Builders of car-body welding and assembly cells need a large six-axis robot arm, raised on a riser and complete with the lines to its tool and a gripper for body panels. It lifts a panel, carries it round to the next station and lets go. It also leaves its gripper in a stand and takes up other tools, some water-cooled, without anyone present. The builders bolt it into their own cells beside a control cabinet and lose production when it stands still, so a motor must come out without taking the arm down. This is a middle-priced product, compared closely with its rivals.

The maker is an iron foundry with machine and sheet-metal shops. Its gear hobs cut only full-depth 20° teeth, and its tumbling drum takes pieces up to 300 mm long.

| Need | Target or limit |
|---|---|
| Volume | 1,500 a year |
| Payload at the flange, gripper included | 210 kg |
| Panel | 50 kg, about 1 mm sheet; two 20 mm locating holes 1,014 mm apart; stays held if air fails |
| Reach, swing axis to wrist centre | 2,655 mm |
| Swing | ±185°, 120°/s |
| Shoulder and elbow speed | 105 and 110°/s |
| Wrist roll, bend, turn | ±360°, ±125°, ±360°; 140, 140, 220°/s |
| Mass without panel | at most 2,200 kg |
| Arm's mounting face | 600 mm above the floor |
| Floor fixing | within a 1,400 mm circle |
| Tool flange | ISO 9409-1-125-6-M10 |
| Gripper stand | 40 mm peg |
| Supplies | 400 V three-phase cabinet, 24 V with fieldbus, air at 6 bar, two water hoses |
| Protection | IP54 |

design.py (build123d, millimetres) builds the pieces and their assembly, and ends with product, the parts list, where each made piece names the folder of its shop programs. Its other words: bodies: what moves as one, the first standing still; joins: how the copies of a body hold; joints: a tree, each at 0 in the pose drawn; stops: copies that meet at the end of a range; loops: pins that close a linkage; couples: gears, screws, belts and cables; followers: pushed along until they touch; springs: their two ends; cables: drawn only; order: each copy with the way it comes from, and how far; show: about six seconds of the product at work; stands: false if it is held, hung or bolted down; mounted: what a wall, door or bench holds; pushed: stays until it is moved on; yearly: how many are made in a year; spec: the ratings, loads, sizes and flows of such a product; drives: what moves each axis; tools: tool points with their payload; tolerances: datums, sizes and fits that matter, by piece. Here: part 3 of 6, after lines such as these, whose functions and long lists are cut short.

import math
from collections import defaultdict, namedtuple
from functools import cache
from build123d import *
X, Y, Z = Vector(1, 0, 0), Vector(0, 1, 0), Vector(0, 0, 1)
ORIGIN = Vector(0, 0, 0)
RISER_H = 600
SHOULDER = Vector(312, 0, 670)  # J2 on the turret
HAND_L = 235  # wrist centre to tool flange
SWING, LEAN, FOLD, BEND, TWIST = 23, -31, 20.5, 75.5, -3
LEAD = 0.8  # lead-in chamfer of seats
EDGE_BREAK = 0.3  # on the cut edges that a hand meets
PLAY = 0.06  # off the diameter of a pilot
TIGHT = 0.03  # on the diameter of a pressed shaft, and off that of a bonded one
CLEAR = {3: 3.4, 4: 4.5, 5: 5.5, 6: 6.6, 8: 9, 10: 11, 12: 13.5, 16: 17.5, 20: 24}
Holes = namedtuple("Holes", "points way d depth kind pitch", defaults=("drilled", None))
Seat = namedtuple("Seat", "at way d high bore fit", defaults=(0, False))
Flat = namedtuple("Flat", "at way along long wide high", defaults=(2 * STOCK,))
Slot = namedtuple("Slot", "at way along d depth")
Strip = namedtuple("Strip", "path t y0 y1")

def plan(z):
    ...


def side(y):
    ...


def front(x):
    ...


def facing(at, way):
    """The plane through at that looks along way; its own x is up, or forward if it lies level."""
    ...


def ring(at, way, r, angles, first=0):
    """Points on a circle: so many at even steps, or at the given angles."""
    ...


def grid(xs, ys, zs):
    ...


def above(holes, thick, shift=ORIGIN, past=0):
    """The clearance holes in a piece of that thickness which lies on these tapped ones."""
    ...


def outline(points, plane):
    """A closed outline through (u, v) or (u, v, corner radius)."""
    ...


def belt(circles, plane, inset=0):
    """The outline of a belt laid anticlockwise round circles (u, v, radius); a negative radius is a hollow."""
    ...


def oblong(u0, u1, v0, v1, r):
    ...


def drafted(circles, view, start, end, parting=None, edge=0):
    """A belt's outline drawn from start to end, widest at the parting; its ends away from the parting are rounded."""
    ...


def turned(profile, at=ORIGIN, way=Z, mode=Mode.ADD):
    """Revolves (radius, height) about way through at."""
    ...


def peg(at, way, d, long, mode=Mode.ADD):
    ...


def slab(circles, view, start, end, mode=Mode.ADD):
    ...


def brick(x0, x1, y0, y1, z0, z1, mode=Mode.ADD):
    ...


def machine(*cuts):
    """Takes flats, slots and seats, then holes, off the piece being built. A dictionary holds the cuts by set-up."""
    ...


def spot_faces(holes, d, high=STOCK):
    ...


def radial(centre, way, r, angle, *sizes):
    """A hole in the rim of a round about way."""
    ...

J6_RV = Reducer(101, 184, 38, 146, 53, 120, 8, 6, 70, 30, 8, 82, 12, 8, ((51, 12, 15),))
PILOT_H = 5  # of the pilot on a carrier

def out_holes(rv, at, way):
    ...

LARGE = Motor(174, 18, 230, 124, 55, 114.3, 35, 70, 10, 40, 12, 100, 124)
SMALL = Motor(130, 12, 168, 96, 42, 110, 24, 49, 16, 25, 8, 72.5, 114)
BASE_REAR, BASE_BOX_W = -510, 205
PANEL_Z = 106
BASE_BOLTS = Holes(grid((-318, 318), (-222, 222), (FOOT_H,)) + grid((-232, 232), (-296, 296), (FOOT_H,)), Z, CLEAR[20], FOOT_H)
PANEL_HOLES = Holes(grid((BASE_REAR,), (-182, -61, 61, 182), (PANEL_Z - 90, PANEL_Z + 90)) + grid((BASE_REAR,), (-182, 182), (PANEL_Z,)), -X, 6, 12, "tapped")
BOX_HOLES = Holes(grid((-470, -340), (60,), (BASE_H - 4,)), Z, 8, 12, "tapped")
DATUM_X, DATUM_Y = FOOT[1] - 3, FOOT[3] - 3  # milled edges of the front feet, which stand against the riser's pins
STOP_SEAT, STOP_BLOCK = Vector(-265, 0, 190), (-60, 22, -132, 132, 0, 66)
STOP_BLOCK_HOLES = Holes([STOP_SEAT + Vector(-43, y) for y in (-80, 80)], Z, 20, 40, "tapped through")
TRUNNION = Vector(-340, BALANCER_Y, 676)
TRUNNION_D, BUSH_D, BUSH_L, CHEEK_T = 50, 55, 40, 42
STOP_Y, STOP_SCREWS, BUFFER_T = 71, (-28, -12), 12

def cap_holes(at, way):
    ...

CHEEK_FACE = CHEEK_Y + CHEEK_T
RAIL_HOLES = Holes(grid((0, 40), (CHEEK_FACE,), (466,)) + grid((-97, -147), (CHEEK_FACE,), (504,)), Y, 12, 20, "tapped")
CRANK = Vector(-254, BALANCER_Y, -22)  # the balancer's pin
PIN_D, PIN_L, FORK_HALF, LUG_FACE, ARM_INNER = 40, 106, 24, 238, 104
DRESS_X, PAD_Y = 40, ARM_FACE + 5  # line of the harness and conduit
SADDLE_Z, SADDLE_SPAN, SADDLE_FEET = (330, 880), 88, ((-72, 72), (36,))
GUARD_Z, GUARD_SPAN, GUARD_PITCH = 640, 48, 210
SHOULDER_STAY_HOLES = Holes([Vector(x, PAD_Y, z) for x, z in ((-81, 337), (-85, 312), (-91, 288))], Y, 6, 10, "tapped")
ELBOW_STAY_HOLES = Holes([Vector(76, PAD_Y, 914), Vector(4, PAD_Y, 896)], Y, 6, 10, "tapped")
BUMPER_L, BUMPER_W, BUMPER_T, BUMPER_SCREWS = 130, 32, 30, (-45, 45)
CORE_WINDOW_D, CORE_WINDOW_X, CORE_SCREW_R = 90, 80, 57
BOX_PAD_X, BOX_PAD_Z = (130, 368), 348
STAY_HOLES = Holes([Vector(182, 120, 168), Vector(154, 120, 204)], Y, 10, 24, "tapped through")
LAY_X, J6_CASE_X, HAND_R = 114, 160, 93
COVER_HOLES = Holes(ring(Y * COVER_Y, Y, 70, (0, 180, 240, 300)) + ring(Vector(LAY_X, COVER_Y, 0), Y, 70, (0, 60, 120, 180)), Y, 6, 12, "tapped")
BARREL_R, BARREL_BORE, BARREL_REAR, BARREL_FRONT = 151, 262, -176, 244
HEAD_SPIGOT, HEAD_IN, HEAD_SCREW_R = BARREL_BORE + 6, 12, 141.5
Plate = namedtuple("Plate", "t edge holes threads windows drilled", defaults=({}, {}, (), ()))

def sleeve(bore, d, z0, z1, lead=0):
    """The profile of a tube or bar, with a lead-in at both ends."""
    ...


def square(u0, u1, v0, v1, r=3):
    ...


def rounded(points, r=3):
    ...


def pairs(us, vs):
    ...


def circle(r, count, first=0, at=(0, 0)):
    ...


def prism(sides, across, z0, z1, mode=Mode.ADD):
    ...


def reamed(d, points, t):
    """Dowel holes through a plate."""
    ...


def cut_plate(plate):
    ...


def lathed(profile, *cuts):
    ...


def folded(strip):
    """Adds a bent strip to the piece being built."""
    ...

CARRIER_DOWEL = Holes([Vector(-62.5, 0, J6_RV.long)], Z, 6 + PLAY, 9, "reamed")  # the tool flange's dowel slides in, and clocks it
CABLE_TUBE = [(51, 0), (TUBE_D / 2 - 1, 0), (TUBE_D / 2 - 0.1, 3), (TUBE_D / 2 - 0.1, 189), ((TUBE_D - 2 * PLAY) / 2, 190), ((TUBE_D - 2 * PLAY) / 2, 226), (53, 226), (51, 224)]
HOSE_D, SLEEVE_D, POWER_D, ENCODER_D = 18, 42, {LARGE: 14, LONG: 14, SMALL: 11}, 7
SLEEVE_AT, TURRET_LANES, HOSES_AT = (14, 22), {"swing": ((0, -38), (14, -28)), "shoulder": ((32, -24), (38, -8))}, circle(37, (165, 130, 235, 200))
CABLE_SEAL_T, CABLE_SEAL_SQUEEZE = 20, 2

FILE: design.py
def make_cable_tube():
    return lathed(CABLE_TUBE)


def make_cable_seal():
    power, encoder = zip(*TURRET_LANES.values())
    return cut_plate(Plate(CABLE_SEAL_T, 2 * (CABLE_TUBE[0][0] + CABLE_SEAL_SQUEEZE), {SLEEVE_D: [SLEEVE_AT], HOSE_D: HOSES_AT, POWER_D[LARGE]: power, ENCODER_D: encoder}))


# Covers of upper arm and wrist, and the tool flange to ISO 9409-1-125-6-M10
CORE_COVER = Plate(2, 134, {CLEAR[6]: circle(CORE_SCREW_R, 4, 45)})
COVER_GASKET = Plate(1, square(-78, LAY_X + 78, -78, 78, 77), {CLEAR[6]: [(p.X, p.Z) for p in COVER_HOLES.points]}, {}, [square(-63, LAY_X + 63, -63, 63, 62)])
GASKET_FITTED, COVER_T = 0.8, 12
COVER_PLUGS = Holes(grid((LAY_X / 2,), (-48, 48), (COVER_T,)), Z, 12, COVER_T, "tapped through", 1.5)  # filler and drain of the oil bath
WRIST_COVER = Plate(COVER_T, COVER_GASKET.edge, COVER_GASKET.holes, drilled=[COVER_PLUGS])
FLANGE_T, FLANGE_SINK = HAND_L - J6_CASE_X - J6_RV.long, 9
TOOL_FLANGE = [(0, PILOT_H + 1), (J6_RV.pilot_d / 2, PILOT_H + 1), (J6_RV.pilot_d / 2, LEAD), (J6_RV.pilot_d / 2 + LEAD, 0), (80 - LEAD, 0), (80, LEAD), (80, FLANGE_T - LEAD), (80 - LEAD, FLANGE_T),
               (40 + LEAD, FLANGE_T), (40, FLANGE_T - LEAD), (40, FLANGE_T - 8), (0, FLANGE_T - 8)]
TOOL_HOLES = Holes(ring(Z * FLANGE_T, Z, 62.5, 6, 30), Z, 10, FLANGE_T, "tapped through")
TOOL_DOWEL = Holes([Vector(62.5, 0, FLANGE_T)], Z, 10, 12, "reamed")
FLANGE_HOLES = above(out_holes(J6_RV, ORIGIN, Z), FLANGE_T)
FLANGE_DOWEL = CARRIER_DOWEL._replace(points=[CARRIER_DOWEL.points[0] - Z * J6_RV.long], way=-Z, d=6)
FLANGE_CUTS = [*[Seat(p - Z * FLANGE_SINK, Z, 15, FLANGE_SINK) for p in FLANGE_HOLES.points], FLANGE_HOLES, TOOL_HOLES, TOOL_DOWEL, FLANGE_DOWEL]


def make_core_cover():
    return cut_plate(CORE_COVER)


def make_cover_gasket():
    return cut_plate(COVER_GASKET)


def make_wrist_cover():
    return cut_plate(WRIST_COVER)


def make_tool_flange():
    return lathed(TOOL_FLANGE, *FLANGE_CUTS)


# Balancer
PULL = SHOULDER + CRANK.rotate(Axis.Y, LEAN) - TRUNNION
ROD_D, ROD_BUSH_D, EYE_L, ROD_L = 40, 44, 90, 423
Spring = namedtuple("Spring", "wire outer coils free")
# Of silicon-chromium spring steel, shot-peened. Wound right and left by turns, 8 apart and 8 from the barrel. Together 64 N/mm: 5.7 kN with the arm upright, 19.6 kN at full lean, where the wires are at 730 to 750 MPa
SPRINGS = {"Outer": Spring(20, 246, 5, 495), "Middle": Spring(16, 190, 6.5, 480), "Inner": Spring(13, 142, 8.5, 450)}
# Each spring is ground square, and has a step of its own at both ends: the piston centres its bore, and the head its outside
SPRING_STEP, SPRING_PLAY = 10, 1.5
PISTON_PILOTS = [s.outer / 2 - s.wire - SPRING_PLAY for s in SPRINGS.values()]
HEAD_POCKETS = [s.outer / 2 + SPRING_PLAY for s in SPRINGS.values()]
HEAD_RIM, HEAD_BOSS, HEAD_FLOOR, HEAD_PILOT_R = 18, 37, 2 * SPRING_STEP, HEAD_SPIGOT / 2 - 2 * PLAY
# Two bushes in a long guide carry rod and piston, which stays 8 clear of the barrel's cast wall and floor
ROD_GUIDE_D, ROD_GUIDE_END, ROD_GUIDE_FLANGE = 56, -132, (84, 8)
ROD_BUSH_Z = (ROD_GUIDE_END, HEAD_BOSS - BUSH_L)
ROD_GUIDE_HOLES = Holes(ring(Z * HEAD_FLOOR, Z, 35, 6), -Z, 6, 10, "tapped")
ROD_GUIDE = [(ROD_BUSH_D / 2, ROD_GUIDE_END + LEAD), (ROD_BUSH_D / 2 + LEAD, ROD_GUIDE_END), (ROD_GUIDE_D / 2 - LEAD, ROD_GUIDE_END), (ROD_GUIDE_D / 2, ROD_GUIDE_END + LEAD),
             *sleeve(ROD_GUIDE_D, ROD_GUIDE_FLANGE[0], HEAD_FLOOR - ROD_GUIDE_FLANGE[1], HEAD_FLOOR)[:-1], ((ROD_GUIDE_D - PLAY) / 2, HEAD_FLOOR), ((ROD_GUIDE_D - PLAY) / 2, HEAD_BOSS - LEAD),
             (ROD_GUIDE_D / 2 - LEAD, HEAD_BOSS), (ROD_BUSH_D / 2 + LEAD, HEAD_BOSS), (ROD_BUSH_D / 2, HEAD_BOSS - LEAD)]
HEAD_STEPS = [p for r, mouth, floor in zip(HEAD_POCKETS, (-HEAD_IN, 0, SPRING_STEP), (0, SPRING_STEP, HEAD_FLOOR)) for p in ((r + 1, mouth), (r, mouth + 1), (r, floor))]
BARREL_HEAD = [*HEAD_STEPS[::-1], (HEAD_PILOT_R - LEAD, -HEAD_IN), (HEAD_PILOT_R, LEAD - HEAD_IN), (HEAD_PILOT_R, 0), (149, 0), (149, HEAD_RIM), (132, HEAD_RIM), (44, HEAD_BOSS),
               (ROD_GUIDE_D / 2, HEAD_BOSS), (ROD_GUIDE_D / 2, HEAD_FLOOR + LEAD), (ROD_GUIDE_D / 2 + LEAD, HEAD_FLOOR)]
BARREL_HEAD_HOLES = Holes(ring(Z * HEAD_RIM, Z, HEAD_SCREW_R, 8, 22.5), Z, CLEAR[8], HEAD_RIM)
CRANK_PIN, CRANK_PIN_THREAD = sleeve(0, PIN_D - TIGHT, 0, PIN_L, 1), Holes([Z * PIN_L], Z, 8, 16, "tapped")
PISTON_R, PISTON_SEAT, PISTON_T, PISTON_SINK = SPRINGS["Outer"].outer / 2, 3 * SPRING_STEP, 39, 22
PISTON_STEPS = [p for k, r in enumerate(PISTON_PILOTS[::-1]) for p in ((r - 1, -k * SPRING_STEP), (r, -k * SPRING_STEP - 1), (r, -(k + 1) * SPRING_STEP))]
PISTON = [(11, 0), *PISTON_STEPS, (PISTON_R, -PISTON_SEAT), (PISTON_R, 3 - PISTON_T), (PISTON_R - 3, -PISTON_T), (17, -PISTON_T), (17, PISTON_SINK - PISTON_T), (11, PISTON_SINK - PISTON_T)]
PISTON_X = PULL.length - EYE_L - ROD_L
SPRING_L = round(BARREL_FRONT - PISTON_X + PISTON_SEAT, 2)
SPRING_X = {name: PISTON_X - PISTON_SEAT + k * SPRING_STEP for k, name in enumerate(SPRINGS)}
ROD_FLATS = [Flat(way * 18 + Z * (ROD_L - 12), way, Y, 60, 20, 3) for way in (X, -X)]  # for the spanner that preloads the stud and the piston's screw
STUD_L = 60
ROD_THREADS = [Holes([Z * z], way, 20, 34, "tapped") for z, way in ((0, -Z), (ROD_L, Z))]
ROD_EYE = Plate(45, [(-EYE_L, -24), (-56, -24, 20), (-30, -38, 30), (38, -38, 37), (38, 38, 37), (-30, 38, 30), (-56, 24, 20), (-EYE_L, 24)])
EYE_BORE = Seat(-Z, Z, ROD_BUSH_D, ROD_EYE.t + 1, 0, True)
EYE_THREAD = Holes([Vector(-EYE_L, 0, ROD_EYE.t / 2)], -X, 20, 30, "tapped")
PIN_CAP = Plate(6, 84, {CLEAR[6]: circle(32, 4, 45), CLEAR[8]: [(0, 0)]})
CAP_T = 8
TRUNNION_CAP = [(0, 0), (47, 0), (47, CAP_T - 1), (46, CAP_T), (28, CAP_T), (24, 13), (0, 13)]
CAP_NIPPLE = Holes([Z * 13], Z, 10, 13, "tapped through", 1)
CAP_HOLES = [above(cap_holes(ORIGIN, Z), CAP_T), CAP_NIPPLE]


def make_barrel_head():
    return lathed(BARREL_HEAD, BARREL_HEAD_HOLES, ROD_GUIDE_HOLES)


def make_rod_guide():
    return lathed(ROD_GUIDE, above(ROD_GUIDE_HOLES, ROD_GUIDE_FLANGE[1]))


def make_piston():
    return lathed(PISTON)


def make_piston_rod():
    return lathed(sleeve(0, ROD_D, 0, ROD_L), *ROD_FLATS, *ROD_THREADS)


def make_rod_eye():
    with BuildPart() as eye:
        add(cut_plate(ROD_EYE))
        machine(EYE_BORE, EYE_THREAD)
    return eye.part


def make_rod_stud():
    return lathed(sleeve(0, 20, -STUD_L, 0, 1))


def coil(spring):
    return lathed(sleeve(spring.outer - 2 * spring.wire, spring.outer, 0, SPRING_L))


def make_outer_spring():
    return coil(SPRINGS["Outer"])


def make_middle_spring():
    return coil(SPRINGS["Middle"])


def make_inner_spring():
    return coil(SPRINGS["Inner"])


def make_crank_pin():
    return lathed(CRANK_PIN, CRANK_PIN_THREAD)


def make_pin_cap():
    return cut_plate(PIN_CAP)


def make_trunnion_cap():
    return lathed(TRUNNION_CAP, *CAP_HOLES)


# Riser: a rolled shell between a floor ring and a top plate
FLOOR_RING = Plate(25, 1250, {900: [(0, 0)], 26: circle(575, 8)})
RISER_PLATE_T, RISER_FACED = 40, 38
DATUM_PINS = Holes([Vector(DATUM_X + 8, 226, 0), Vector(DATUM_X + 8, -298, 0), Vector(300, DATUM_Y + 8, 0)], Z, 16, 31, "reamed")  # blind
RISER_TOP = Plate(RISER_FACED, 972, {400: [(0, 0)]}, {20: [(p.X, p.Y) for p in BASE_BOLTS.points]}, (), [DATUM_PINS._replace(points=[p + Z * RISER_FACED for p in DATUM_PINS.points])])
SHELL_D, SHELL_T, SHELL_H = 992, 15, RISER_H - FLOOR_RING.t - RISER_TOP.t
RISER_SHELL = sleeve(SHELL_D - 2 * SHELL_T, SHELL_D, 0, SHELL_H)
RISER_GUSSET = Plate(15, [(0, 0), (120, 0), (120, 30, 10), (25, 420, 10), (0, 420)])
CLEAT_HOLE = radial(Z * 458, Z, SHELL_D / 2, 156, 6, 9, "tapped")


def rim_broken(blank):
    """A round piece with its upper rim chamfered."""
    with BuildPart() as piece:
        add(blank)
        chamfer(piece.faces().sort_by(Axis.Z)[-1].outer_wire().edges(), EDGE_BREAK)
    return piece.part


def make_floor_ring():
    return rim_broken(cut_plate(FLOOR_RING))


def make_riser_shell():
    return rim_broken(lathed(RISER_SHELL, CLEAT_HOLE))


def make_cable_cleat():
    with BuildPart() as cleat:
        slab(oblong(-22, 22, -12, 12, 4), plan, 0, 12)
        for x in (-14, 14):
            brick(x - 5, x + 5, -12, 12, 5, 8, Mode.SUBTRACT)
        machine(Seat(Z * 5, Z, 12, 7), Holes([Z * 5], Z, CLEAR[6], 5))
    return cleat.part


def make_riser_top():
    return rim_broken(cut_plate(RISER_TOP))


def make_riser_gusset():
    return cut_plate(RISER_GUSSET)


# Fork pockets for transport, which lie on the riser
POCKET = (200, 100, 6, 110)  # wide, high, wall, long


def box_tube(wide, high, wall, long, *cuts):
    with BuildPart() as tube:
        with BuildSketch():
            RectangleRounded(wide, high, 2 * wall)
            RectangleRounded(wide - 2 * wall, high - 2 * wall, wall, mode=Mode.SUBTRACT)
        extrude(amount=long)
        machine(*cuts)
    return tube.part


def make_fork_pocket():
    return box_tube(*POCKET)


# Connector panel
PANEL_GASKET_FITTED = 1.6
AT_PANEL = Plane(Vector(BASE_REAR - PANEL_GASKET_FITTED - 4, 0, PANEL_Z), x_dir=-Y, z_dir=-X).location
SOCKET_AT, SOCKET_SCREWS, SOCKET_H = [(-135, 0), (-70, 0)], pairs((-16, 16), (-65, 65)), 28  # heavy-duty connectors, size 24B
BATTERY_AT, BATTERY_SCREWS, BATTERY_DEEP, CELL = (112, 0), pairs((0,), (-48, 48)), 62, (33, 61)
BOARD_AT, BOARD_SIZE, BOARD_SCREWS, STANDOFF_H = (12, 36), (90, 56), pairs((-40, 40), (-23, 23)), 10
BOARD_PLUGS, BOARD_INLET, BOARD_CELLS, BOARD_PLUG_Z = [(12 * k - 30, -12) for k in range(6)], (-14, 18), (26, 18), 22  # on the board; the plugs' mouths behind the panel
UNION_AT, GLAND_AT = pairs((-10, 32), (-16,)), pairs((-10, 32), (-55,))  # air and 24 V; the two water hoses pass unbroken through glands
EARTH_AT, LUG_L, EARTH_WASHER_T = (-102, -40), 22, 0.6
# Two clamps behind the panel keep the harness's pull off the plugs: the cables' places and diameters, and the posts
Relief = namedtuple("Relief", "cables posts")
POWER_RELIEF = Relief([(SOCKET_AT[0][0], 43 - 17 * k, POWER_D[motor]) for k, motor in enumerate(3 * [LARGE] + 3 * [SMALL])], pairs((SOCKET_AT[0][0],), (-63, 63)))
ENCODER_RELIEF = Relief([(BOARD_AT[0] + u, BOARD_AT[1] - v, ENCODER_D) for u, v in BOARD_PLUGS], pairs((-41, 64), (BOARD_AT[1] - BOARD_PLUGS[0][1],)))
POST_H, RELIEF_T = 55, 12


def shifted(points, *places):
    return [(u + a, v + b) for a, b in places for u, v in points]


PANEL = Plate(4, square(-196, 196, -102, 102, 10), {CLEAR[6]: [(p.Y, p.Z - PANEL_Z) for p in PANEL_HOLES.points], 16.4: UNION_AT, 25.4: GLAND_AT},
              {3: shifted(BOARD_SCREWS, BOARD_AT), 4: shifted(SOCKET_SCREWS, *SOCKET_AT) + shifted(BATTERY_SCREWS, BATTERY_AT) + POWER_RELIEF.posts + ENCODER_RELIEF.posts, 5: [EARTH_AT]},
              [square(u - 18, u + 18, -56, 56) for u, _ in SOCKET_AT] + [square(BATTERY_AT[0] - 39, BATTERY_AT[0] + 39, -39, 39, 12)])
PANEL_GASKET = Plate(2, PANEL.edge, {CLEAR[6]: PANEL.holes[CLEAR[6]]}, {}, [square(-168, 168, -77, 77, 15)])
HOOD_GLAND = Vector(0, 22, SOCKET_H + 112)
JUNCTION_AT, JUNCTION_BOX, JUNCTION_LEG, JUNCTION_H = (BOX_HOLES.points[0] + BOX_HOLES.points[1]) / 2, (100, 60), 28, 68
JUNCTION_LID_HOLES = Holes(grid((-90, 90), (-50, 50), (JUNCTION_LEG + JUNCTION_H,)), Z, 4, 12, "tapped")


def make_connector_panel():
    return cut_plate(PANEL)


def make_panel_socket():
    with BuildPart() as socket:
        slab(oblong(-22, 22, -70, 70, 4), plan, 0, 4)
        slab(oblong(-21, 21, -60, 60, 5), plan, 4, SOCKET_H)
        slab(oblong(-17, 17, -54, 54, 3), plan, -10, SOCKET_H + 12)
        for y in (-42, 42):  # locking levers
            peg(Vector(-26, y, 14), X, 8, 52)
            for x in (-25, 22):
                slab([(y, 14, 8), (y + 10, 38, 6), (y - 10, 38, 6)], front, x, x + 3)
        machine(Holes([Vector(u, v, 4) for u, v in SOCKET_SCREWS], Z, CLEAR[4], 4))
    return socket.part

def make_cable_hood():
    with BuildPart() as hood:
        loft([belt(oblong(-20.9, 20.9, -60, 60, 5), plan(SOCKET_H)), belt(oblong(-20, 20, -46, 52, 8), plan(SOCKET_H + 76))])
        turned([(0, -36), (19, -36), (19, -26), (16, -26), (16, -20), (18, -20), (18, -4), (15, 0), (0, 0)], HOOD_GLAND)
        slab(oblong(-17.1, 17.1, -54.1, 54.1, 3), plan, SOCKET_H, SOCKET_H + 12, Mode.SUBTRACT)
    return hood.part


def make_battery_box():
    with BuildPart() as box:
        slab(oblong(-42, 42, -55, 55, 10), plan, 0, 3)
        slab(oblong(-38, 38, -38, 38, 14), plan, -BATTERY_DEEP, 0)
        machine(Holes(grid((-18, 18), (-18, 18), (3,)), Z, CELL[0] + 1.4, CELL[1]), Holes([Vector(u, v, 3) for u, v in BATTERY_SCREWS], Z, CLEAR[4], 3))
    return box.part


def make_battery_lid():
    return cut_plate(Plate(4, square(-42, 42, -55, 55, 10), {CLEAR[4]: BATTERY_SCREWS}))


def make_cell():
    """IEC LR20"""
    return lathed([(0, 0), (CELL[0] / 2, 0), (CELL[0] / 2, CELL[1] - 1.5), (4.5, CELL[1] - 1.5), (4.5, CELL[1]), (0, CELL[1])])


def make_backup_board():
    return cut_plate(Plate(1.6, square(-BOARD_SIZE[0] / 2, BOARD_SIZE[0] / 2, -BOARD_SIZE[1] / 2, BOARD_SIZE[1] / 2), {3.2: BOARD_SCREWS}))


def make_standoff():
    with BuildPart() as standoff:
        prism(6, 5.5, 0, STANDOFF_H)
        peg(ORIGIN, -Z, 3, 6)
        peg(Z * STANDOFF_H, -Z, 3, 7, Mode.SUBTRACT)
    return standoff.part


def make_clamp_post():
    with BuildPart() as post:
        prism(6, 8, 0, POST_H)
        peg(ORIGIN, -Z, 4, PANEL.t)
        peg(Z * POST_H, -Z, 4, 10, Mode.SUBTRACT)
    return post.part


def make_cable_clamp(relief):
    (u0, v0), (u1, v1) = relief.posts
    a, b = (12, 7) if u0 == u1 else (7, 9)
    with BuildPart() as clamp:
        slab(oblong(u0 - a, u1 + a, v0 - b, v1 + b, 3), plan, 0, RELIEF_T)
        machine(*[Holes([Vector(u, v)], -Z, d, RELIEF_T) for u, v, d in relief.cables], Holes([Vector(p) for p in relief.posts], -Z, CLEAR[4], RELIEF_T))
    return clamp.part


def make_earth_lug():
    """DIN 46234 5-6"""
    with BuildPart() as lug:
        slab([(0, 0, 5), (0, -LUG_L + 6, 3)], plan, 0, 1)
        peg(Vector(0, 10 - LUG_L, 3.2), -Y, 6, 10)
        Hole(2.65)
    return lug.part


def make_earth_washer():
    """DIN 6798 A 5.3; its teeth are left off"""
    return lathed(sleeve(5.3, 10, 0, EARTH_WASHER_T))


def make_bulkhead_union(thread=16, across=22, bore=10):
    with BuildPart() as union:
        prism(6, across, 0, 8)
        turned(sleeve(0, thread, -20, 30, 1))
        Hole(bore / 2)
    return union.part


def make_lock_nut(thread=16, across=20):
    with BuildPart() as nut:
        prism(6, across, 0, 5)
        Hole(thread / 2)
    return nut.part


def make_panel_gasket():
    return cut_plate(PANEL_GASKET)


def make_junction_box():
    (a, b), top = JUNCTION_BOX, JUNCTION_LEG + JUNCTION_H
    legs = grid((-65, 65), (0,), (0,))
    with BuildPart() as box:
        slab(oblong(-a, a, -b, b, 6), plan, JUNCTION_LEG, top)
        for u, v in ((a - 3, b - 17), (a - 17, b - 3)):
            slab(oblong(-u, u, -v, v, 3), plan, JUNCTION_LEG + 3, top, Mode.SUBTRACT)
        brick(-a - 2, a + 2, -b - 2, b + 2, JUNCTION_LEG - 3, JUNCTION_LEG)  # its bracket, with a turned-down lip
        brick(-20, a + 2, b - 1, b + 2, JUNCTION_LEG - 14, JUNCTION_LEG - 3)
        for p in legs:
            peg(p, Z, 24, JUNCTION_LEG)
        peg(Vector(-a, 0, top - 30), -X, 28, 16)
        peg(Vector(0, -b, top - 30), -Y, 28, 16)  # gland for the cell's cable
        machine(Holes(legs, -Z, CLEAR[8], JUNCTION_LEG + 3), JUNCTION_LID_HOLES)
    return box.part


def make_junction_lid():
    (a, b), top = JUNCTION_BOX, JUNCTION_LEG + JUNCTION_H
    with BuildPart() as lid:
        add(drafted(oblong(-a, a, -b, b, 6), plan, top, top + 15, edge=3))
        slab(oblong(17 - a, a - 17, 4 - b, b - 4, 3), plan, top, top + 12, Mode.SUBTRACT)
        machine(above(JUNCTION_LID_HOLES, 15))
    return lid.part


# Hard stops. The swing has more than a turn, so the turret's dog first slides a pin along its block, and then holds it against the end of its slot.
PAD_BACK = 3
STOP_TRAVEL, STOP_PLAY, STOP_CORNER = 57, 1, 10
STOP_FOOT = (30, 120, 32)  # wide, long, high: it runs under the block's ledges
STOP_BLADE_T, STOP_BLADE = 16, [(46, STOP_FOOT[2]), (28, 50, 20), (15, 95, 40), (15, 125), (12, 128)]  # half its width at each height
STOP_POCKET = Flat(Z * (STOP_FOOT[2] + STOP_PLAY / 2), -Z, Y, STOP_FOOT[1] + 2 * STOP_TRAVEL, STOP_FOOT[0] + STOP_PLAY, STOP_FOOT[2] + STOP_PLAY / 2)
STOP_SLOT = Flat(Z * STOP_FOOT[2], Z, Y, STOP_POCKET.long, STOP_BLADE_T + STOP_PLAY, STOP_BLOCK[-1] - STOP_FOOT[2])
STOP_EAR_X, STOP_EAR_T = -26, 26
STOP_BLOCK_SCREWS = above(STOP_BLOCK_HOLES, STOP_EAR_T, -STOP_SEAT)._replace(d=21)


def buffer(long, wide, thick, screws):
    """Polyurethane on a steel back, with its screws sunk."""
    with BuildPart() as pad:
        slab(oblong(-long / 2, long / 2, -wide / 2, wide / 2, 5), plan, 0, thick)
        holes = Holes(grid(screws, (0,), (PAD_BACK,)), Z, CLEAR[6], PAD_BACK)
        machine(*spot_faces(holes, 11, thick), holes)
    return pad.part


def make_stop_pad():
    return buffer(76, 40, BUFFER_T, STOP_SCREWS)


def make_elbow_bumper():
    return buffer(BUMPER_L, BUMPER_W, BUMPER_T, BUMPER_SCREWS)


def make_stop_block():
    x0, _, y0, y1, _, top = STOP_BLOCK
    with BuildPart() as block:
        brick(*STOP_BLOCK)
        brick(x0, STOP_EAR_X, y0, y1, STOP_EAR_T, top, Mode.SUBTRACT)
        for cut, corner in ((STOP_POCKET, STOP_CORNER), (STOP_SLOT, STOP_BLADE_T / 2)):
            slab(oblong(-cut.wide / 2, cut.wide / 2, -cut.long / 2, cut.long / 2, corner), plan, cut.at.Z, cut.at.Z + cut.way.Z * cut.high, Mode.SUBTRACT)
        machine(STOP_BLOCK_SCREWS)
    return block.part


def stop_blade():
    return STOP_BLADE + [(-y, *rest) for y, *rest in STOP_BLADE[::-1]]


def make_stop_pin():
    wide, long, high = STOP_FOOT
    with BuildPart() as pin:
        slab(oblong(-wide / 2, wide / 2, -long / 2, long / 2, STOP_CORNER), plan, 0, high)
        extrude(outline(stop_blade(), front(-STOP_BLADE_T / 2)), STOP_BLADE_T, dir=X)
    return pin.part


# Dress pack: corrugated conduit in round clamps, on a rail and two saddles
CONDUIT_D, CONDUIT_BORE, RIB, WRAP_D, TIE_D = 78, 66, 9, 48, 3
CONDUIT_RAIL_Y, CONDUIT_ARM_Y, CONDUIT_Z = 465, 430, 562
RAIL_CLAMPS, ARM_CLAMPS, CLAMP_W = (-225, 80), (333, 905), 54
CLAMP_SCREWS, CLAMP_EAR = (-38, 38), 8
CONDUIT_RAIL = Plate(6, rounded([(172, 600), (172, 462), (134, 442), (-35, 442), (-67, 480), (-200, 480), (-200, 450), (-250, 450), (-250, 520), (-276, 530), (-276, 600)], 8),
                     {CLEAR[12]: [(p.X, p.Z) for p in RAIL_HOLES.points], 7: [(-226, 472)]}, {6: shifted(pairs(CLAMP_SCREWS, (CONDUIT_Z,)), *pairs(RAIL_CLAMPS, (0,)))})
CLAMP_FOOT = CONDUIT_RAIL_Y - CHEEK_FACE - CONDUIT_RAIL.t
SADDLE_T, SADDLE_H = 6, CONDUIT_ARM_Y - CLAMP_FOOT - PAD_Y
GUARD_T, GUARD_H = 2, 48


def hat(t, high, leg, brim, y0, y1):
    return Strip([(-brim, t / 2), (-leg, t / 2), (-leg, high - t / 2), (leg, high - t / 2), (leg, t / 2), (brim, t / 2)], t, y0, y1)


def saddle_holes(feet, clamp):
    return [Holes(grid((-SADDLE_SPAN, SADDLE_SPAN), feet, (SADDLE_T,)), Z, CLEAR[12], SADDLE_T), Holes(grid((0,), [clamp + y for y in CLAMP_SCREWS], (SADDLE_H,)), Z, 6, SADDLE_T, "tapped through")]


# Saddles and guard stand on z = 0, with y down the upper arm
LOWER_SADDLE, LOWER_SADDLE_HOLES = hat(SADDLE_T, SADDLE_H, 60, 108, -92, 92), saddle_holes(SADDLE_FEET[0], SADDLE_Z[0] - ARM_CLAMPS[0])
UPPER_SADDLE, UPPER_SADDLE_HOLES = hat(SADDLE_T, SADDLE_H, 60, 108, -76, 56), saddle_holes(SADDLE_FEET[1], SADDLE_Z[1] - ARM_CLAMPS[1])
GUARD = hat(GUARD_T, GUARD_H, 30, 62, -120, 120)
# Straps hold the harness's sleeve on a stay at each end of the upper arm: x, z and lean of each
STRAP, STRAP_SPAN, SLEEVE_Y = hat(GUARD_T, 42, 28, 54, -12, 12), 44, PAD_Y + 25
SHOULDER_STRAPS, ELBOW_STRAPS = [(-48, 158, 30)], [(DRESS_X, 950, 0), (DRESS_X, 977, 0), (30, 1039, -12)]
STRAP_HOLES = Holes(grid((-STRAP_SPAN, STRAP_SPAN), (0,), (GUARD_T,)), Z, CLEAR[6], GUARD_T)


def arm_stay(edge, holes, straps):
    return Plate(4, rounded(edge, 6), {CLEAR[6]: [(p.X, p.Z) for p in holes.points]}, {6: [p for x, z, lean in straps for p in circle(STRAP_SPAN, 2, -lean, (x, z))]})


SHOULDER_STAY = arm_stay([(-71, 385), (-95, 393), (-143, 264), (-165, 151), (-140, 143), (-104, 170), (-8, 114), (10, 146), (-71, 196)], SHOULDER_STAY_HOLES, SHOULDER_STRAPS)
ELBOW_STAY = arm_stay([(95, 886), (95, 1000), (80, 1068), (-29, 1045), (-15, 980), (-15, 886)], ELBOW_STAY_HOLES, ELBOW_STRAPS)
# The conduit slides through the return box's nose. Its end is in a slider, which a spring pushes back along the barrel; distances are along the nose
NOSE_AT, NOSE_WAY, FOREARM_RUN = Vector(500, 10, 507), X.rotate(Axis.Y, 7), 880
SLIDER, BARREL_D, PAY_OUT, RETURN_SEAT, PROTECTOR_AT = (-340, -300), 96, 300, 60, 120
RETURN_SPRING = Spring(4, 90, 10, 540)
CONDUIT_START = SLIDER[0] + 5
RETURN_BOX, RETURN_BOX_Z = (-285, 500, -130, 90), (445, 540)
CRADLE_T, CRADLE_SCREW_Z = 4, 130
CRADLE = Strip([(RETURN_BOX[2] - 2.2, 148), (RETURN_BOX[2] - 2.2, 2), (RETURN_BOX[3] + 2.2, 2), (RETURN_BOX[3] + 2.2, 148)], CRADLE_T, -22, 22)
ELBOW_BRACKET = Strip([(26, 3), (-38, 3), (-38, 120)], 6, -60, 240)
FITTING_AT, FITTING_L = Vector(-41, 182, 66), 56
FITTING_HOLES = Holes(ring(FITTING_AT, -X, 56, 4, 45), -X, 6, 6, "tapped through")
CRADLE_FOOT = (BOX_PAD_Z, BOX_PAD_Z + ELBOW_BRACKET.t)
RETURN_BOX_HOLES = [Holes([Vector(x, y, z + CRADLE_SCREW_Z) for x, z in zip(BOX_PAD_X, CRADLE_FOOT)], way, 8, 14, "tapped") for y, way in zip(RETURN_BOX[2:], (-Y, Y))]
STAY = Plate(5, rounded([(216, 152), (180, 138), (128, 205), (124, 275), (36, 392), (44, 414), (70, 398), (78, 478), (146, 412), (190, 336), (176, 225)], 8),
             {CLEAR[10]: [(p.X, p.Z) for p in STAY_HOLES.points], 7: shifted([(0, 0), (-16, 14)], *pairs((146,), range(318, 379, 20)))}, {6: [(149, 297), (97, 358), (94, 444)]})


def make_conduit_rail():
    return cut_plate(CONDUIT_RAIL)


def make_conduit_clamp():
    """Along z, with its foot toward -x."""
    half = CLAMP_W / 2
    with BuildPart() as clamp:
        turned([(0, -half), (56, -half, 4), (58, -19), (75, -17, 9), (75, 17, 9), (58, 19), (56, half, 4), (0, half)])
        brick(-CLAMP_FOOT, -60, -26, 26, -16, 16)
        slab(oblong(-26, 26, -48, 48, 8), front, -CLAMP_FOOT, CLAMP_EAR - CLAMP_FOOT)
        for y in (-76, 76):  # hinge and catch
            slab([(-10, y, 8), (10, y, 8)], plan, -12, 12)
        Hole(CONDUIT_D / 2)
        machine(Holes(grid((-CLAMP_FOOT,), (0,), CLAMP_SCREWS), -X, CLEAR[6], CLAMP_EAR))
    return clamp.part


def conduit_length(span):
    return RIB * math.ceil(span / RIB) + 5


def make_conduit(span):
    r, long = CONDUIT_D / 2, conduit_length(span)
    ribs = [p for z in range(0, long - RIB, RIB) for p in ((r, z), (r, z + 5), (r - 4, z + 7))]
    return lathed([(CONDUIT_BORE / 2, 0), *ribs, (r, long - 5), (r, long), (CONDUIT_BORE / 2, long)])


def make_lower_saddle():
    with BuildPart() as saddle:
        folded(LOWER_SADDLE)
        slab(oblong(-108, 108, *LOWER_SADDLE[2:], 18), plan, 0, SADDLE_H, Mode.INTERSECT)
        machine(*LOWER_SADDLE_HOLES)
    return saddle.part


def make_upper_saddle():
    with BuildPart() as saddle:
        folded(UPPER_SADDLE)
        extrude(outline([(s * x, y, 8) for s in (1, -1) for x, y in [(84, -76), (84, 10), (108, 18), (108, 56)][::s]], Plane.XY), SADDLE_H, mode=Mode.INTERSECT)
        machine(*UPPER_SADDLE_HOLES)
    return saddle.part


def make_harness_guard():
    with BuildPart() as guard:
        folded(GUARD)
        ears = [(62, -120), (62, -90), (44, -82), (44, 82), (62, 90), (62, 120)]
        extrude(outline([(s * x, s * y, 8) for s in (1, -1) for x, y in ears], Plane.XY), GUARD_H, mode=Mode.INTERSECT)
        machine(Holes(grid((-GUARD_SPAN, GUARD_SPAN), (-GUARD_PITCH / 2, GUARD_PITCH / 2), (GUARD_T,)), Z, CLEAR[8], GUARD_T))
    return guard.part


def make_harness_strap():
    with BuildPart() as strap:
        folded(STRAP)
        machine(STRAP_HOLES)
    return strap.part


def make_shoulder_stay():
    return cut_plate(SHOULDER_STAY)


def make_elbow_stay():
    return cut_plate(ELBOW_STAY)


def make_cradle():
    with BuildPart() as cradle:
        folded(CRADLE)
        machine(Holes(grid((-45, 45), (0,), (CRADLE_T,)), Z, CLEAR[10], CRADLE_T), Holes([Vector(120, 0, CRADLE_SCREW_Z)], X, CLEAR[8], 300))
    return cradle.part


def make_elbow_bracket():
    *_, y0, y1 = ELBOW_BRACKET
    with BuildPart() as bracket:
        folded(ELBOW_BRACKET)
        extrude(outline([(y0, 0), (y1, 0), (y1, 120, 6), (110, 120, 6), (92, 56, 10), (y0, 56, 6)], front(-50)), 100, dir=X, mode=Mode.INTERSECT)
        machine(Holes(grid((0,), (-45, 45), (ELBOW_BRACKET.t,)), Z, CLEAR[10], ELBOW_BRACKET.t), Holes([FITTING_AT], -X, CONDUIT_BORE, ELBOW_BRACKET.t), FITTING_HOLES,
                Holes([Vector(FITTING_AT.X, 124, 80), Vector(FITTING_AT.X, 48, 42)], -X, 7, ELBOW_BRACKET.t))
    return bracket.part


def make_conduit_fitting():
    with BuildPart() as fitting:
        slab(oblong(-50, 50, -50, 50, 10), plan, 0, 8)
        turned([(0, 8), (48, 8), (48, 40, 4), (44, 46), (43, FITTING_L), (0, FITTING_L)])
        Hole(CONDUIT_BORE / 2)
        machine(Holes(ring(Z * 8, Z, 56, 4, 45), Z, CLEAR[6], 8))
    return fitting.part


def make_return_box():
    (x0, x1, y0, y1), (z0, z1), r = RETURN_BOX, RETURN_BOX_Z, BARREL_D / 2
    tail, stop = NOSE_AT + NOSE_WAY * (SLIDER[0] - 10), SLIDER[1] + PAY_OUT
    cowl = [(-80, z1 - 30, 20), (tail.X, z1 - 30, 20), (tail.X, tail.Z + 38, 20)]
    with BuildPart() as box:
        extrude(outline([(x0, y0, 75), (x1, y0, 25), (x1, y1, 25), (x0, y1, 75)], plan(z0)), z1 - z0)
        fillet(box.edges().filter_by(Plane.XY), 14)
        slab(cowl, side, NOSE_AT.Y - 58, NOSE_AT.Y + 62)
        slab(oblong(x0 + 40, x1 - 12, y0 + 20, y1 - 20, 30), plan, z0 + 5, z1 - 5, Mode.SUBTRACT)
        slab([(u, v, radius - 4) for u, v, radius in cowl], side, NOSE_AT.Y - 52, NOSE_AT.Y + 57, Mode.SUBTRACT)
        turned([(0, SLIDER[0] - 10), (r + 5, SLIDER[0] - 10), (r + 5, 40), (62, 44, 4), (62, 78, 4), (52, 82), (50, 88), (0, 88)], NOSE_AT, NOSE_WAY)
        with Locations(facing(NOSE_AT, NOSE_WAY)):
            brick(-12, 32, -66, -44, 4, 22)  # latch
        turned([(0, SLIDER[0] - 11), (36, SLIDER[0] - 11), (36, SLIDER[0]), (r, SLIDER[0]), (r, stop), (r - 2, stop), (r - 2, RETURN_SEAT), (CONDUIT_D / 2 + 0.3, RETURN_SEAT), (CONDUIT_D / 2 + 0.3, 80), (46, 89), (0, 89)],
               NOSE_AT, NOSE_WAY, Mode.SUBTRACT)
        slab(oblong(x1 - 220, x1 - 50, y0 + 21, y0 + 80, 12), plan, z0 - 1, z0 + 6, Mode.SUBTRACT)
        machine(*RETURN_BOX_HOLES)
    return box.part


def conduit_catch(near):
    """A rib that snaps into the groove of the forearm's conduit nearest that place."""
    r, z = CONDUIT_D / 2, CONDUIT_START + 7 + RIB * round((near - CONDUIT_START - 7) / RIB)
    return [(r, z + 1.4), (r - 0.7, z + 0.8), (r - 0.7, z - 1.4), (r, z - 1.4)]


def make_return_slider():
    r = BARREL_D / 2 - 0.2
    return lathed([(CONDUIT_BORE / 2, SLIDER[0]), (r, SLIDER[0]), (r, SLIDER[1]), (CONDUIT_D / 2, SLIDER[1]), *conduit_catch(SLIDER[1] - 10), (CONDUIT_D / 2, CONDUIT_START), (CONDUIT_BORE / 2, CONDUIT_START)])


def make_return_spring():
    return lathed(sleeve(RETURN_SPRING.outer - 2 * RETURN_SPRING.wire, RETURN_SPRING.outer, SLIDER[1], RETURN_SEAT))


def make_conduit_protector():
    return lathed([(CONDUIT_D / 2, -26), (43, -26), (52, -12, 20), (52, 12, 20), (43, 26), (CONDUIT_D / 2, 26), *[(r, z - PROTECTOR_AT) for r, z in conduit_catch(PROTECTOR_AT)]])


def make_harness_stay():
    return cut_plate(STAY)


# Gripper, about the tool flange: z toward the wrist, y along its rails. Its blades are drawn in x and z
TUBE, TUBE_WALL, FRAME_Z = 50, 4, -165
FRONT_RAIL, REAR_RAIL = 175, -135
DOCK_Y, CROSS_BEAM_Y, OUTRIGGER_Y = 588, (310, -380, -615, -800), (400, -470)  # their left faces
BAY = (REAR_RAIL + TUBE / 2, FRONT_RAIL - TUBE / 2)
RAIL_ENDS, DOCK_BEAM_ENDS, OUTRIGGER_ENDS = (CROSS_BEAM_Y[-1] - TUBE, DOCK_Y - TUBE), (-425, 215), (-385, REAR_RAIL - TUBE / 2)
PERFORATION = (80, 20, -40)
TAB_X, TAB_SCREWS, GUIDE_X, FORK_SCREWS, LINK_X, HANGER_SCREWS, CROSS_MOUNT_SCREWS = (50, -10), (-8, 8), -68, (-176, -198), -292, (-325, -355), (-84, -68)
CLAMP_Y, GUIDE_SCREWS = (465, -465), (-16, 0)
FRONT_RESTS, REAR_RESTS, LONG_RESTS, REAR_FINGER_Y = (187, -100, -321, -684), (190, -230), (538, -535), -690
BLADE_T, BLOCK_T = 15, 20
CHANGER_R, MASTER_H, CHANGER_H = 108, 100, 155
CHANGER_HOLES = Holes(ring(-Z * CHANGER_H, -Z, 58, 6, 30), -Z, 10, 24, "tapped")
CHANGER_DOWELS = Holes(ring(-Z * CHANGER_H, -Z, 58, 2), -Z, 12, 18, "reamed")  # they carry the twist torque: 25 kN each at its peak
ADAPTER_PLATE = Plate(BLOCK_T, square(*BAY, -95, 95, 1), {44: [(0, 0)], CLEAR[10]: [(p.X, p.Y) for p in CHANGER_HOLES.points]}, drilled=[reamed(12, [(p.X, p.Y) for p in CHANGER_DOWELS.points], BLOCK_T)])
# Two dowels in each joint between the frame and a locating pin
HANGER_DOWELS, FOOT_DOWELS, PLATE_DOWELS = pairs((-340, -374), (FRAME_Z,)), pairs((-351,), (-329, -371)), pairs((-404,), (-332, -384))


def cross_holes(d, places, start):
    return Holes([Vector(0, TUBE / 2, s - start) for s in places], Y, d, TUBE)


def wall_holes(places, start, way=Y):
    """The head of an M8 screw passes the wall that looks along way, and clamps the other."""
    return [Holes([way * y + Z * (s - start) for s in places], way, d, TUBE_WALL) for y, d in ((TUBE / 2, 14), (TUBE_WALL - TUBE / 2, CLEAR[8]))]


def hanger_dowels(start, way):
    return Holes([way * (TUBE / 2) + Z * (x - start) for x, _ in HANGER_DOWELS], way, 8, TUBE_WALL, "reamed")


def frame_tube(ends, *holes):
    return box_tube(TUBE, TUBE, TUBE_WALL, ends[1] - ends[0], *holes)


# Power clamps, about the lever's pivot: z along the cylinder, the lever on the +y side
CLAMP_PIVOT, CLAMP_HALF, CLAMP_OPEN, CLAMP_SHUT = Vector(268, 0, -274), 25, -41, -146
CLAMP_HOLES, CLAMP_PORTS = [(66, 62), (16, 113)], [Vector(92, 0, 168), Vector(92, 0, 244)]
LEVER_Y, LEVER_SCREWS, JAW_SCREWS, JAW_FACE = (26, 42), [(100, -18), (132, -18)], [(146, -62), (146, -86)], [(155, -140), (187, -140)]
JAW_Y = LEVER_Y[0] - BLOCK_T
CROSS_JAW_FACE = [(128, -130), (128, -162)]  # the cross clamp lies on its side, so its jaw shuts with its inner edge, and presses the panel on to the rests as the others do
CROSS_CLAMP = Pos(-172, CROSS_BEAM_Y[1] + BLOCK_T + CLAMP_HALF, -70) * Rot(0, 90, 0) * Rot(0, 0, 180)
MOUNT_SPACER = (-370, -310, FRAME_Z - 20, FRAME_Z + 20, 0, 35)
END_CLAMP = Pos(-330, OUTRIGGER_Y[1] - TUBE - MOUNT_SPACER[-1] - BLOCK_T - CLAMP_HALF, -330)


def carried(place, points):
    return [(p.X, p.Z) for p in ((place * Pos(u, 0, v)).position for u, v in points)]


def anvil(place, face=JAW_FACE):
    """The face that a clamp shuts on, a panel's thickness from its jaw."""
    (a, b), (c, d) = face
    return carried(place * Rot(0, -CLAMP_SHUT, 0) * Pos(Vector(d - b, 0, a - c).normalized()), face)


CROSS_ANVIL_Y = round(CROSS_CLAMP.position.Y) + BLOCK_T - JAW_Y
RAIL_BLOCKS = sorted({*FRONT_RESTS, *REAR_RESTS, *LONG_RESTS, REAR_FINGER_Y, CROSS_ANVIL_Y, *[y + s for y in CLAMP_Y for s in (JAW_Y, -CLAMP_HALF)]})
RAIL_DRILLING = [cross_holes(CLEAR[8], [y - BLOCK_T / 2 for y in RAIL_BLOCKS], RAIL_ENDS[0])]
DOCK_BEAM_DRILLING = [cross_holes(20, (140, *PERFORATION), DOCK_BEAM_ENDS[0]), *wall_holes((*[GUIDE_X + x for x in GUIDE_SCREWS], *FORK_SCREWS), DOCK_BEAM_ENDS[0]),
                      *wall_holes((*[TAB_X[0] + x for x in TAB_SCREWS], *HANGER_SCREWS), DOCK_BEAM_ENDS[0], -Y), hanger_dowels(DOCK_BEAM_ENDS[0], Y)]
CROSS_BEAM_DRILLING = [cross_holes(20, PERFORATION, BAY[0]), *wall_holes((*[TAB_X[1] + x for x in TAB_SCREWS], *CROSS_MOUNT_SCREWS), BAY[0])]
OUTRIGGER_DRILLING = [cross_holes(CLEAR[8], HANGER_SCREWS, OUTRIGGER_ENDS[0]), *wall_holes([LINK_X], OUTRIGGER_ENDS[0]), hanger_dowels(OUTRIGGER_ENDS[0], -Y)]

# Docking head, by which the gripper hangs in its stand
POST_ENDS, WEAR_PAD_Z, NAMEPLATE_SCREWS = (FRAME_Z - TUBE / 2, 0), -60, (-124, -176)
POST_DRILLING = [Holes([Vector(0, TUBE / 2, z - POST_ENDS[0]) for z in (WEAR_PAD_Z, *NAMEPLATE_SCREWS)], Y, 4, TUBE_WALL, "tapped through")]
WING_GUIDE = Pos(266, 0, -122) * Rot(0, 11, 0)
DOCK_BUSH_AT, DOCK_BLOCK_SCREWS, DOCK_PADS, FLAG_SCREWS, ISLAND_SCREWS, GUSSET_X = (26, 122), [(66, 204), (-66, 204), (-56, 104)], [(204, 130), (-190, 134)], [(126, 176), (162, 176)], [(282, 10), (282, -44)], (140, -150)
WING = Plate(10, [(-226, FRAME_Z + TUBE / 2), (286, FRAME_Z + TUBE / 2), *rounded([(300, 28), (276, 34), (276, 174), (225, 200), (86, 200), (82, 265), (-120, 265), (-120, 208), (-228, 208), (-228, 42), (-260, 38)], 4)],
             {52: [DOCK_BUSH_AT], CLEAR[6]: ISLAND_SCREWS, CLEAR[8]: carried(WING_GUIDE, pairs(GUIDE_SCREWS, (0,)))}, {8: DOCK_BLOCK_SCREWS + DOCK_PADS, 6: FLAG_SCREWS}, [square(232, 264, 32, 158, 5)])
DOCK_GUSSET = Plate(10, [(0, 0), (44, 0), (44, 14, 4), (10, 190, 4), (0, 190)])
DOCK_BLOCK = Plate(25, rounded([(80, 222), (-84, 222), (-72, 84), (-20, 68), (80, 68)]), {52: [DOCK_BUSH_AT], CLEAR[8]: DOCK_BLOCK_SCREWS}, {6: circle(39, 4, 45, DOCK_BUSH_AT)})
DOCK_BUSH = [(20, -24), (25, -24), (25.8, -23), (25.8, 0), (50, 0), (50, 7), (49, 8), (24, 8), (20, 4)]
DOCK_PAD = Plate(BLOCK_T, square(-24, 24, -38, 38, 5), {CLEAR[8]: [(0, 0)]})
WEAR_PAD = Plate(10, rounded([(40, 30), (-40, 30), (-40, -8), (8, -44), (40, -34)]), {CLEAR[4]: [(0, 0)]})
NAMEPLATE = Plate(2, square(143, 239, -229, -110), {CLEAR[4]: pairs((FRONT_RAIL,), NAMEPLATE_SCREWS)})
FLAG = Plate(4, square(117, 171, 164, 343), {CLEAR[6]: FLAG_SCREWS})


def rail_block(below, holes=(), x=0):
    """A blade that straddles a rail from below, with a screw through both; below runs from its rear to its front."""
    inner, outer, top, floor = TUBE / 2 + 0.2, TUBE / 2 + 16, FRAME_Z + 20, FRAME_Z - TUBE / 2
    fork = [(x + outer, top, 3), (x + inner, top), (x + inner, floor, 3), (x - inner, floor, 3), (x - inner, top), (x - outer, top, 3)]
    bolt = [Holes([Vector(x - outer, FRAME_Z, BLOCK_T / 2)], -X, CLEAR[8], outer - inner), Holes([Vector(x + inner, FRAME_Z, BLOCK_T / 2)], -X, 8, 16, "tapped" if holes else "tapped through")]
    return Plate(BLOCK_T, fork + rounded(below), {}, {8: holes} if holes else {}, (), bolt)


CLAMP_MOUNT = rail_block([(134, -208), (250, -208), (290, -232), (350, -232), (350, -150), (230, -150)], carried(Pos(CLAMP_PIVOT), CLAMP_HOLES), FRONT_RAIL)
REST_FINGER = rail_block([(134, -184), (100, -186), (24, -246), *anvil(Pos(CLAMP_PIVOT))[::-1], (124, -212), (216, -212)], x=FRONT_RAIL)
CROSS_ANVIL = rail_block([(-176, -206), (-148, -216), *anvil(CROSS_CLAMP, CROSS_JAW_FACE), (-94, -240)], x=REAR_RAIL)
MOUNT_SPACER_HOLES = Holes(grid(HANGER_SCREWS, (FRAME_Z,), MOUNT_SPACER[-1:]), Z, CLEAR[8], MOUNT_SPACER[-1])
REST_BLOCK = rail_block([(-41, -214), (-22, -214), (-16, -238), (16, -238), (22, -214), (41, -214)])
LONG_REST = rail_block([(-41, -248), (-72, -282), (-66, -372), (12, -372), (12, -300), (41, -262)])
CUP_THREAD = Holes([Vector(-4, -372, BLOCK_T / 2)], -Y, 10, 9, "tapped", 1)
VACUUM_PORT = Holes([Vector(-4, -352, BLOCK_T)], Z, 5, 11, "tapped")
LONG_REST = LONG_REST._replace(drilled=[*LONG_REST.drilled, VACUUM_PORT, Holes(CUP_THREAD.points, -Y, 4, 20), CUP_THREAD])
CLAMP_GUARD = Plate(12, square(2, 80, 36, 150, 8), {CLEAR[8]: CLAMP_HOLES, 8: [(16, 62), (66, 113)]}, {}, [square(30, 54, 68, 124, 5)])
CROSS_TOE = rounded([(-106, FRAME_Z - TUBE / 2), (-156, FRAME_Z - TUBE / 2), (-156, -210)])  # bears on the rail against the clamp's 100 N m
CROSS_MOUNT = Plate(BLOCK_T, rounded([*CROSS_TOE, (-50, -210), (-40, -40), (-96, 14), (-128, 8), (-106, -120)], 6), {}, {8: pairs(CROSS_MOUNT_SCREWS, (FRAME_Z,)) + carried(CROSS_CLAMP, CLAMP_HOLES)})
JAW_HOLDER = Plate(BLOCK_T, rounded([(82, -6), (82, -62), (130, -62), (132, -100), (160, -100), (160, -6)]), {}, {8: LEVER_SCREWS + JAW_SCREWS})
JAW = Plate(BLOCK_T, rounded([(133, -48), (133, -102), (152, -106), *JAW_FACE, (184, -48)]), {CLEAR[8]: JAW_SCREWS})
CROSS_JAW = JAW._replace(edge=rounded([(133, -48), (133, -102), (142, -108), (142, -120), *CROSS_JAW_FACE, (160, -162), (176, -130), (176, -48)]))
HANGING_TAB = Plate(BLADE_T, square(-20, 44, -300, FRAME_Z + 18, 5), {26: [(12, -268)]}, {8: pairs(TAB_SCREWS, (FRAME_Z,))})
GUIDE_BAR = Plate(BLADE_T, rounded([(11, 18), (-27, 18), (-27, -12), (-11, -22), (-11, -262), (-2, -266), (11, -230)]), {}, {8: pairs(GUIDE_SCREWS, (0,))})
FORK_FOOT = [(-160, -330), (-184, -330)]
FORK_BRACKET = Plate(BLADE_T, rounded([(-163, -148), (-212, -148), (-212, -228), (-198, -236), (-198, -345), (-146, -345), (-146, -314), (-172, -308), (-172, -266), (-143, -262), (-143, -236), (-163, -228)]),
                     {CLEAR[8]: FORK_FOOT}, {8: pairs(FORK_SCREWS, (FRAME_Z,))})
FORK_FINGER = Plate(BLADE_T, rounded([(-148, -316), (-222, -298), (-244, -356), (-280, -406), (-272, -502), (-246, -498), (-249, -418), (-206, -398), (-211, -518), (-191, -514), (-186, -394), (-150, -368)]), {}, {8: FORK_FOOT})
SENSOR_LINK = Plate(BLADE_T, square(-12, 12, -110, 60, 5), {12: [(0, -92)]}, {8: [(0, 0)]})

# Locating stations on the outriggers. The far one shares the near one's hanger, spacer and plate
HANGER_FOOT, SPACER_SCREWS, FINGER_SCREWS = pairs((-338,), (-338, -364)), pairs((-388,), (-338, -368)), pairs((-490,), (-345, -375))
PIN_X, PIN_UNIT, PIN_TOP, PIN_STROKE = -518, (22, -278, -105), -250, 40  # half its width, and its ends
PIN_FOOT, PIN_ROD_D, PIN_ROD_END = 47, 22, -138  # its foot stands the pin 24 clear of the blade that guides the panel's edge
PIN_DOWELS = Holes(grid((-15, 15), (PIN_FOOT,), (-243,)), Y, 6, 11, "reamed")
CYLINDER_DOWELS = [(PIN_X + p.X, p.Z) for p in PIN_DOWELS.points]
PIN_UNIT_HOLES = Holes(grid((-15, 15), (PIN_FOOT,), (-226, -260)), Y, 6, 12, "tapped")
PIN_ROD_THREAD = Holes([Z * PIN_TOP], -Z, 10, 20, "tapped")
HANGER = Plate(BLADE_T, rounded([(-306, -148), (-402, -148), (-402, -196), (-368, -240), (-360, -380), (-312, -380)], 5), {}, {8: pairs(HANGER_SCREWS, (FRAME_Z,)) + HANGER_FOOT},
               drilled=[reamed(8, HANGER_DOWELS + FOOT_DOWELS, BLADE_T)])
STATION_PLATE = Plate(BLADE_T, rounded([(-361, -258), (-395, -252), (-408, -224), (-545, -200), (-545, -272), (-510, -280), (-506, -392), (-374, -396), (-374, -333), (-360, -327)], 4),
                      {CLEAR[8]: SPACER_SCREWS + FINGER_SCREWS, CLEAR[6]: [(PIN_X + p.X, p.Z) for p in PIN_UNIT_HOLES.points]}, {}, [square(-476, -424, -325, -267, 7), square(-470, -416, -380, -352, 7)],
                      [reamed(8, PLATE_DOWELS, BLADE_T), reamed(6, CYLINDER_DOWELS, BLADE_T)])
# The end mount's nose is its clamp's anvil, with holes to reach the pin cylinder's screws and dowels
END_MOUNT = Plate(BLOCK_T, rounded([(-306, -148), (-372, -148), (-385, -208), (-550, -208), (-578, -300), *anvil(END_CLAMP)[::-1], (-474, -268), (-340, -262), (-275, -285), (-246, -285), (-246, -250)]),
                  {CLEAR[8]: pairs(HANGER_SCREWS, (FRAME_Z,)), 12: STATION_PLATE.holes[CLEAR[6]] + CYLINDER_DOWELS}, {8: carried(END_CLAMP, CLAMP_HOLES)})
SPACER = (-440, -320, -430, -320)
SPACER_HOLES = Holes([Vector(u, v, TUBE) for u, v in HANGER_FOOT + SPACER_SCREWS], Z, CLEAR[8], TUBE)
# Of each pair of dowels, one stands in a hole and one in a slot. The far station uses the spacer's other faces
SPACER_DOWELS = reamed(8, [FOOT_DOWELS[0], PLATE_DOWELS[0]], TUBE)
SPACER_SLOTS = [[Slot(Vector(*pair[1], z), way, Y, 8, BLADE_T + 1) for pair in (FOOT_DOWELS, PLATE_DOWELS)] for z, way in ((TUBE, Z), (0, -Z))]
NUT_BLOCK = Plate(BLADE_T, rounded([(-404, -322), (-404, -392), (-330, -430), (-310, -420), (-316, -388), (-368, -384), (-372, -322)]), {}, {8: SPACER_SCREWS})
FINGER = Plate(BLADE_T, rounded([(-476, -330), (-505, -330), (-505, -420), (-490, -508), (-465, -500), (-461, -459), (-478, -428)], 5), {}, {8: FINGER_SCREWS})
PLASTIC_GUIDE = Plate(BLADE_T, rounded([(-456, -340), (-506, -326), (-506, -452), (-490, -458), (-446, -372)], 5), {}, {8: FINGER_SCREWS})
# The far pin is short: it draws back above the end clamp's anvil, and its land comes down through the panel that lies there
LOCATING_PIN, SHORT_PIN = ([(0, -long), (3, -long), (10, 22 - long), (10, 0), (3.9, 0), (3.9, 3), (5, 4), (5, 15), (4, 16), (0, 16)] for long in (150, 48))
TOMMY_HOLE = Holes([Vector(10, 0, -6)], X, 5, 20)  # to tighten the pin
ISLAND = (150, 300, 508, DOCK_Y - WING.t, -66, 34)
ISLAND_HOLES = Holes([Vector(x, ISLAND[3], z) for x, z in ISLAND_SCREWS], Y, 6, 12, "tapped")


def make_rail():
    return frame_tube(RAIL_ENDS, *RAIL_DRILLING)


def make_dock_beam():
    return frame_tube(DOCK_BEAM_ENDS, *DOCK_BEAM_DRILLING)


def make_cross_beam():
    return frame_tube(BAY, *CROSS_BEAM_DRILLING)


def make_outrigger():
    return frame_tube(OUTRIGGER_ENDS, *OUTRIGGER_DRILLING)


def make_dock_post():
    return frame_tube(POST_ENDS, *POST_DRILLING)


def make_dock_lintel():
    return frame_tube(BAY)


def make_adapter_plate():
    return cut_plate(ADAPTER_PLATE)


def make_wing():
    return cut_plate(WING)
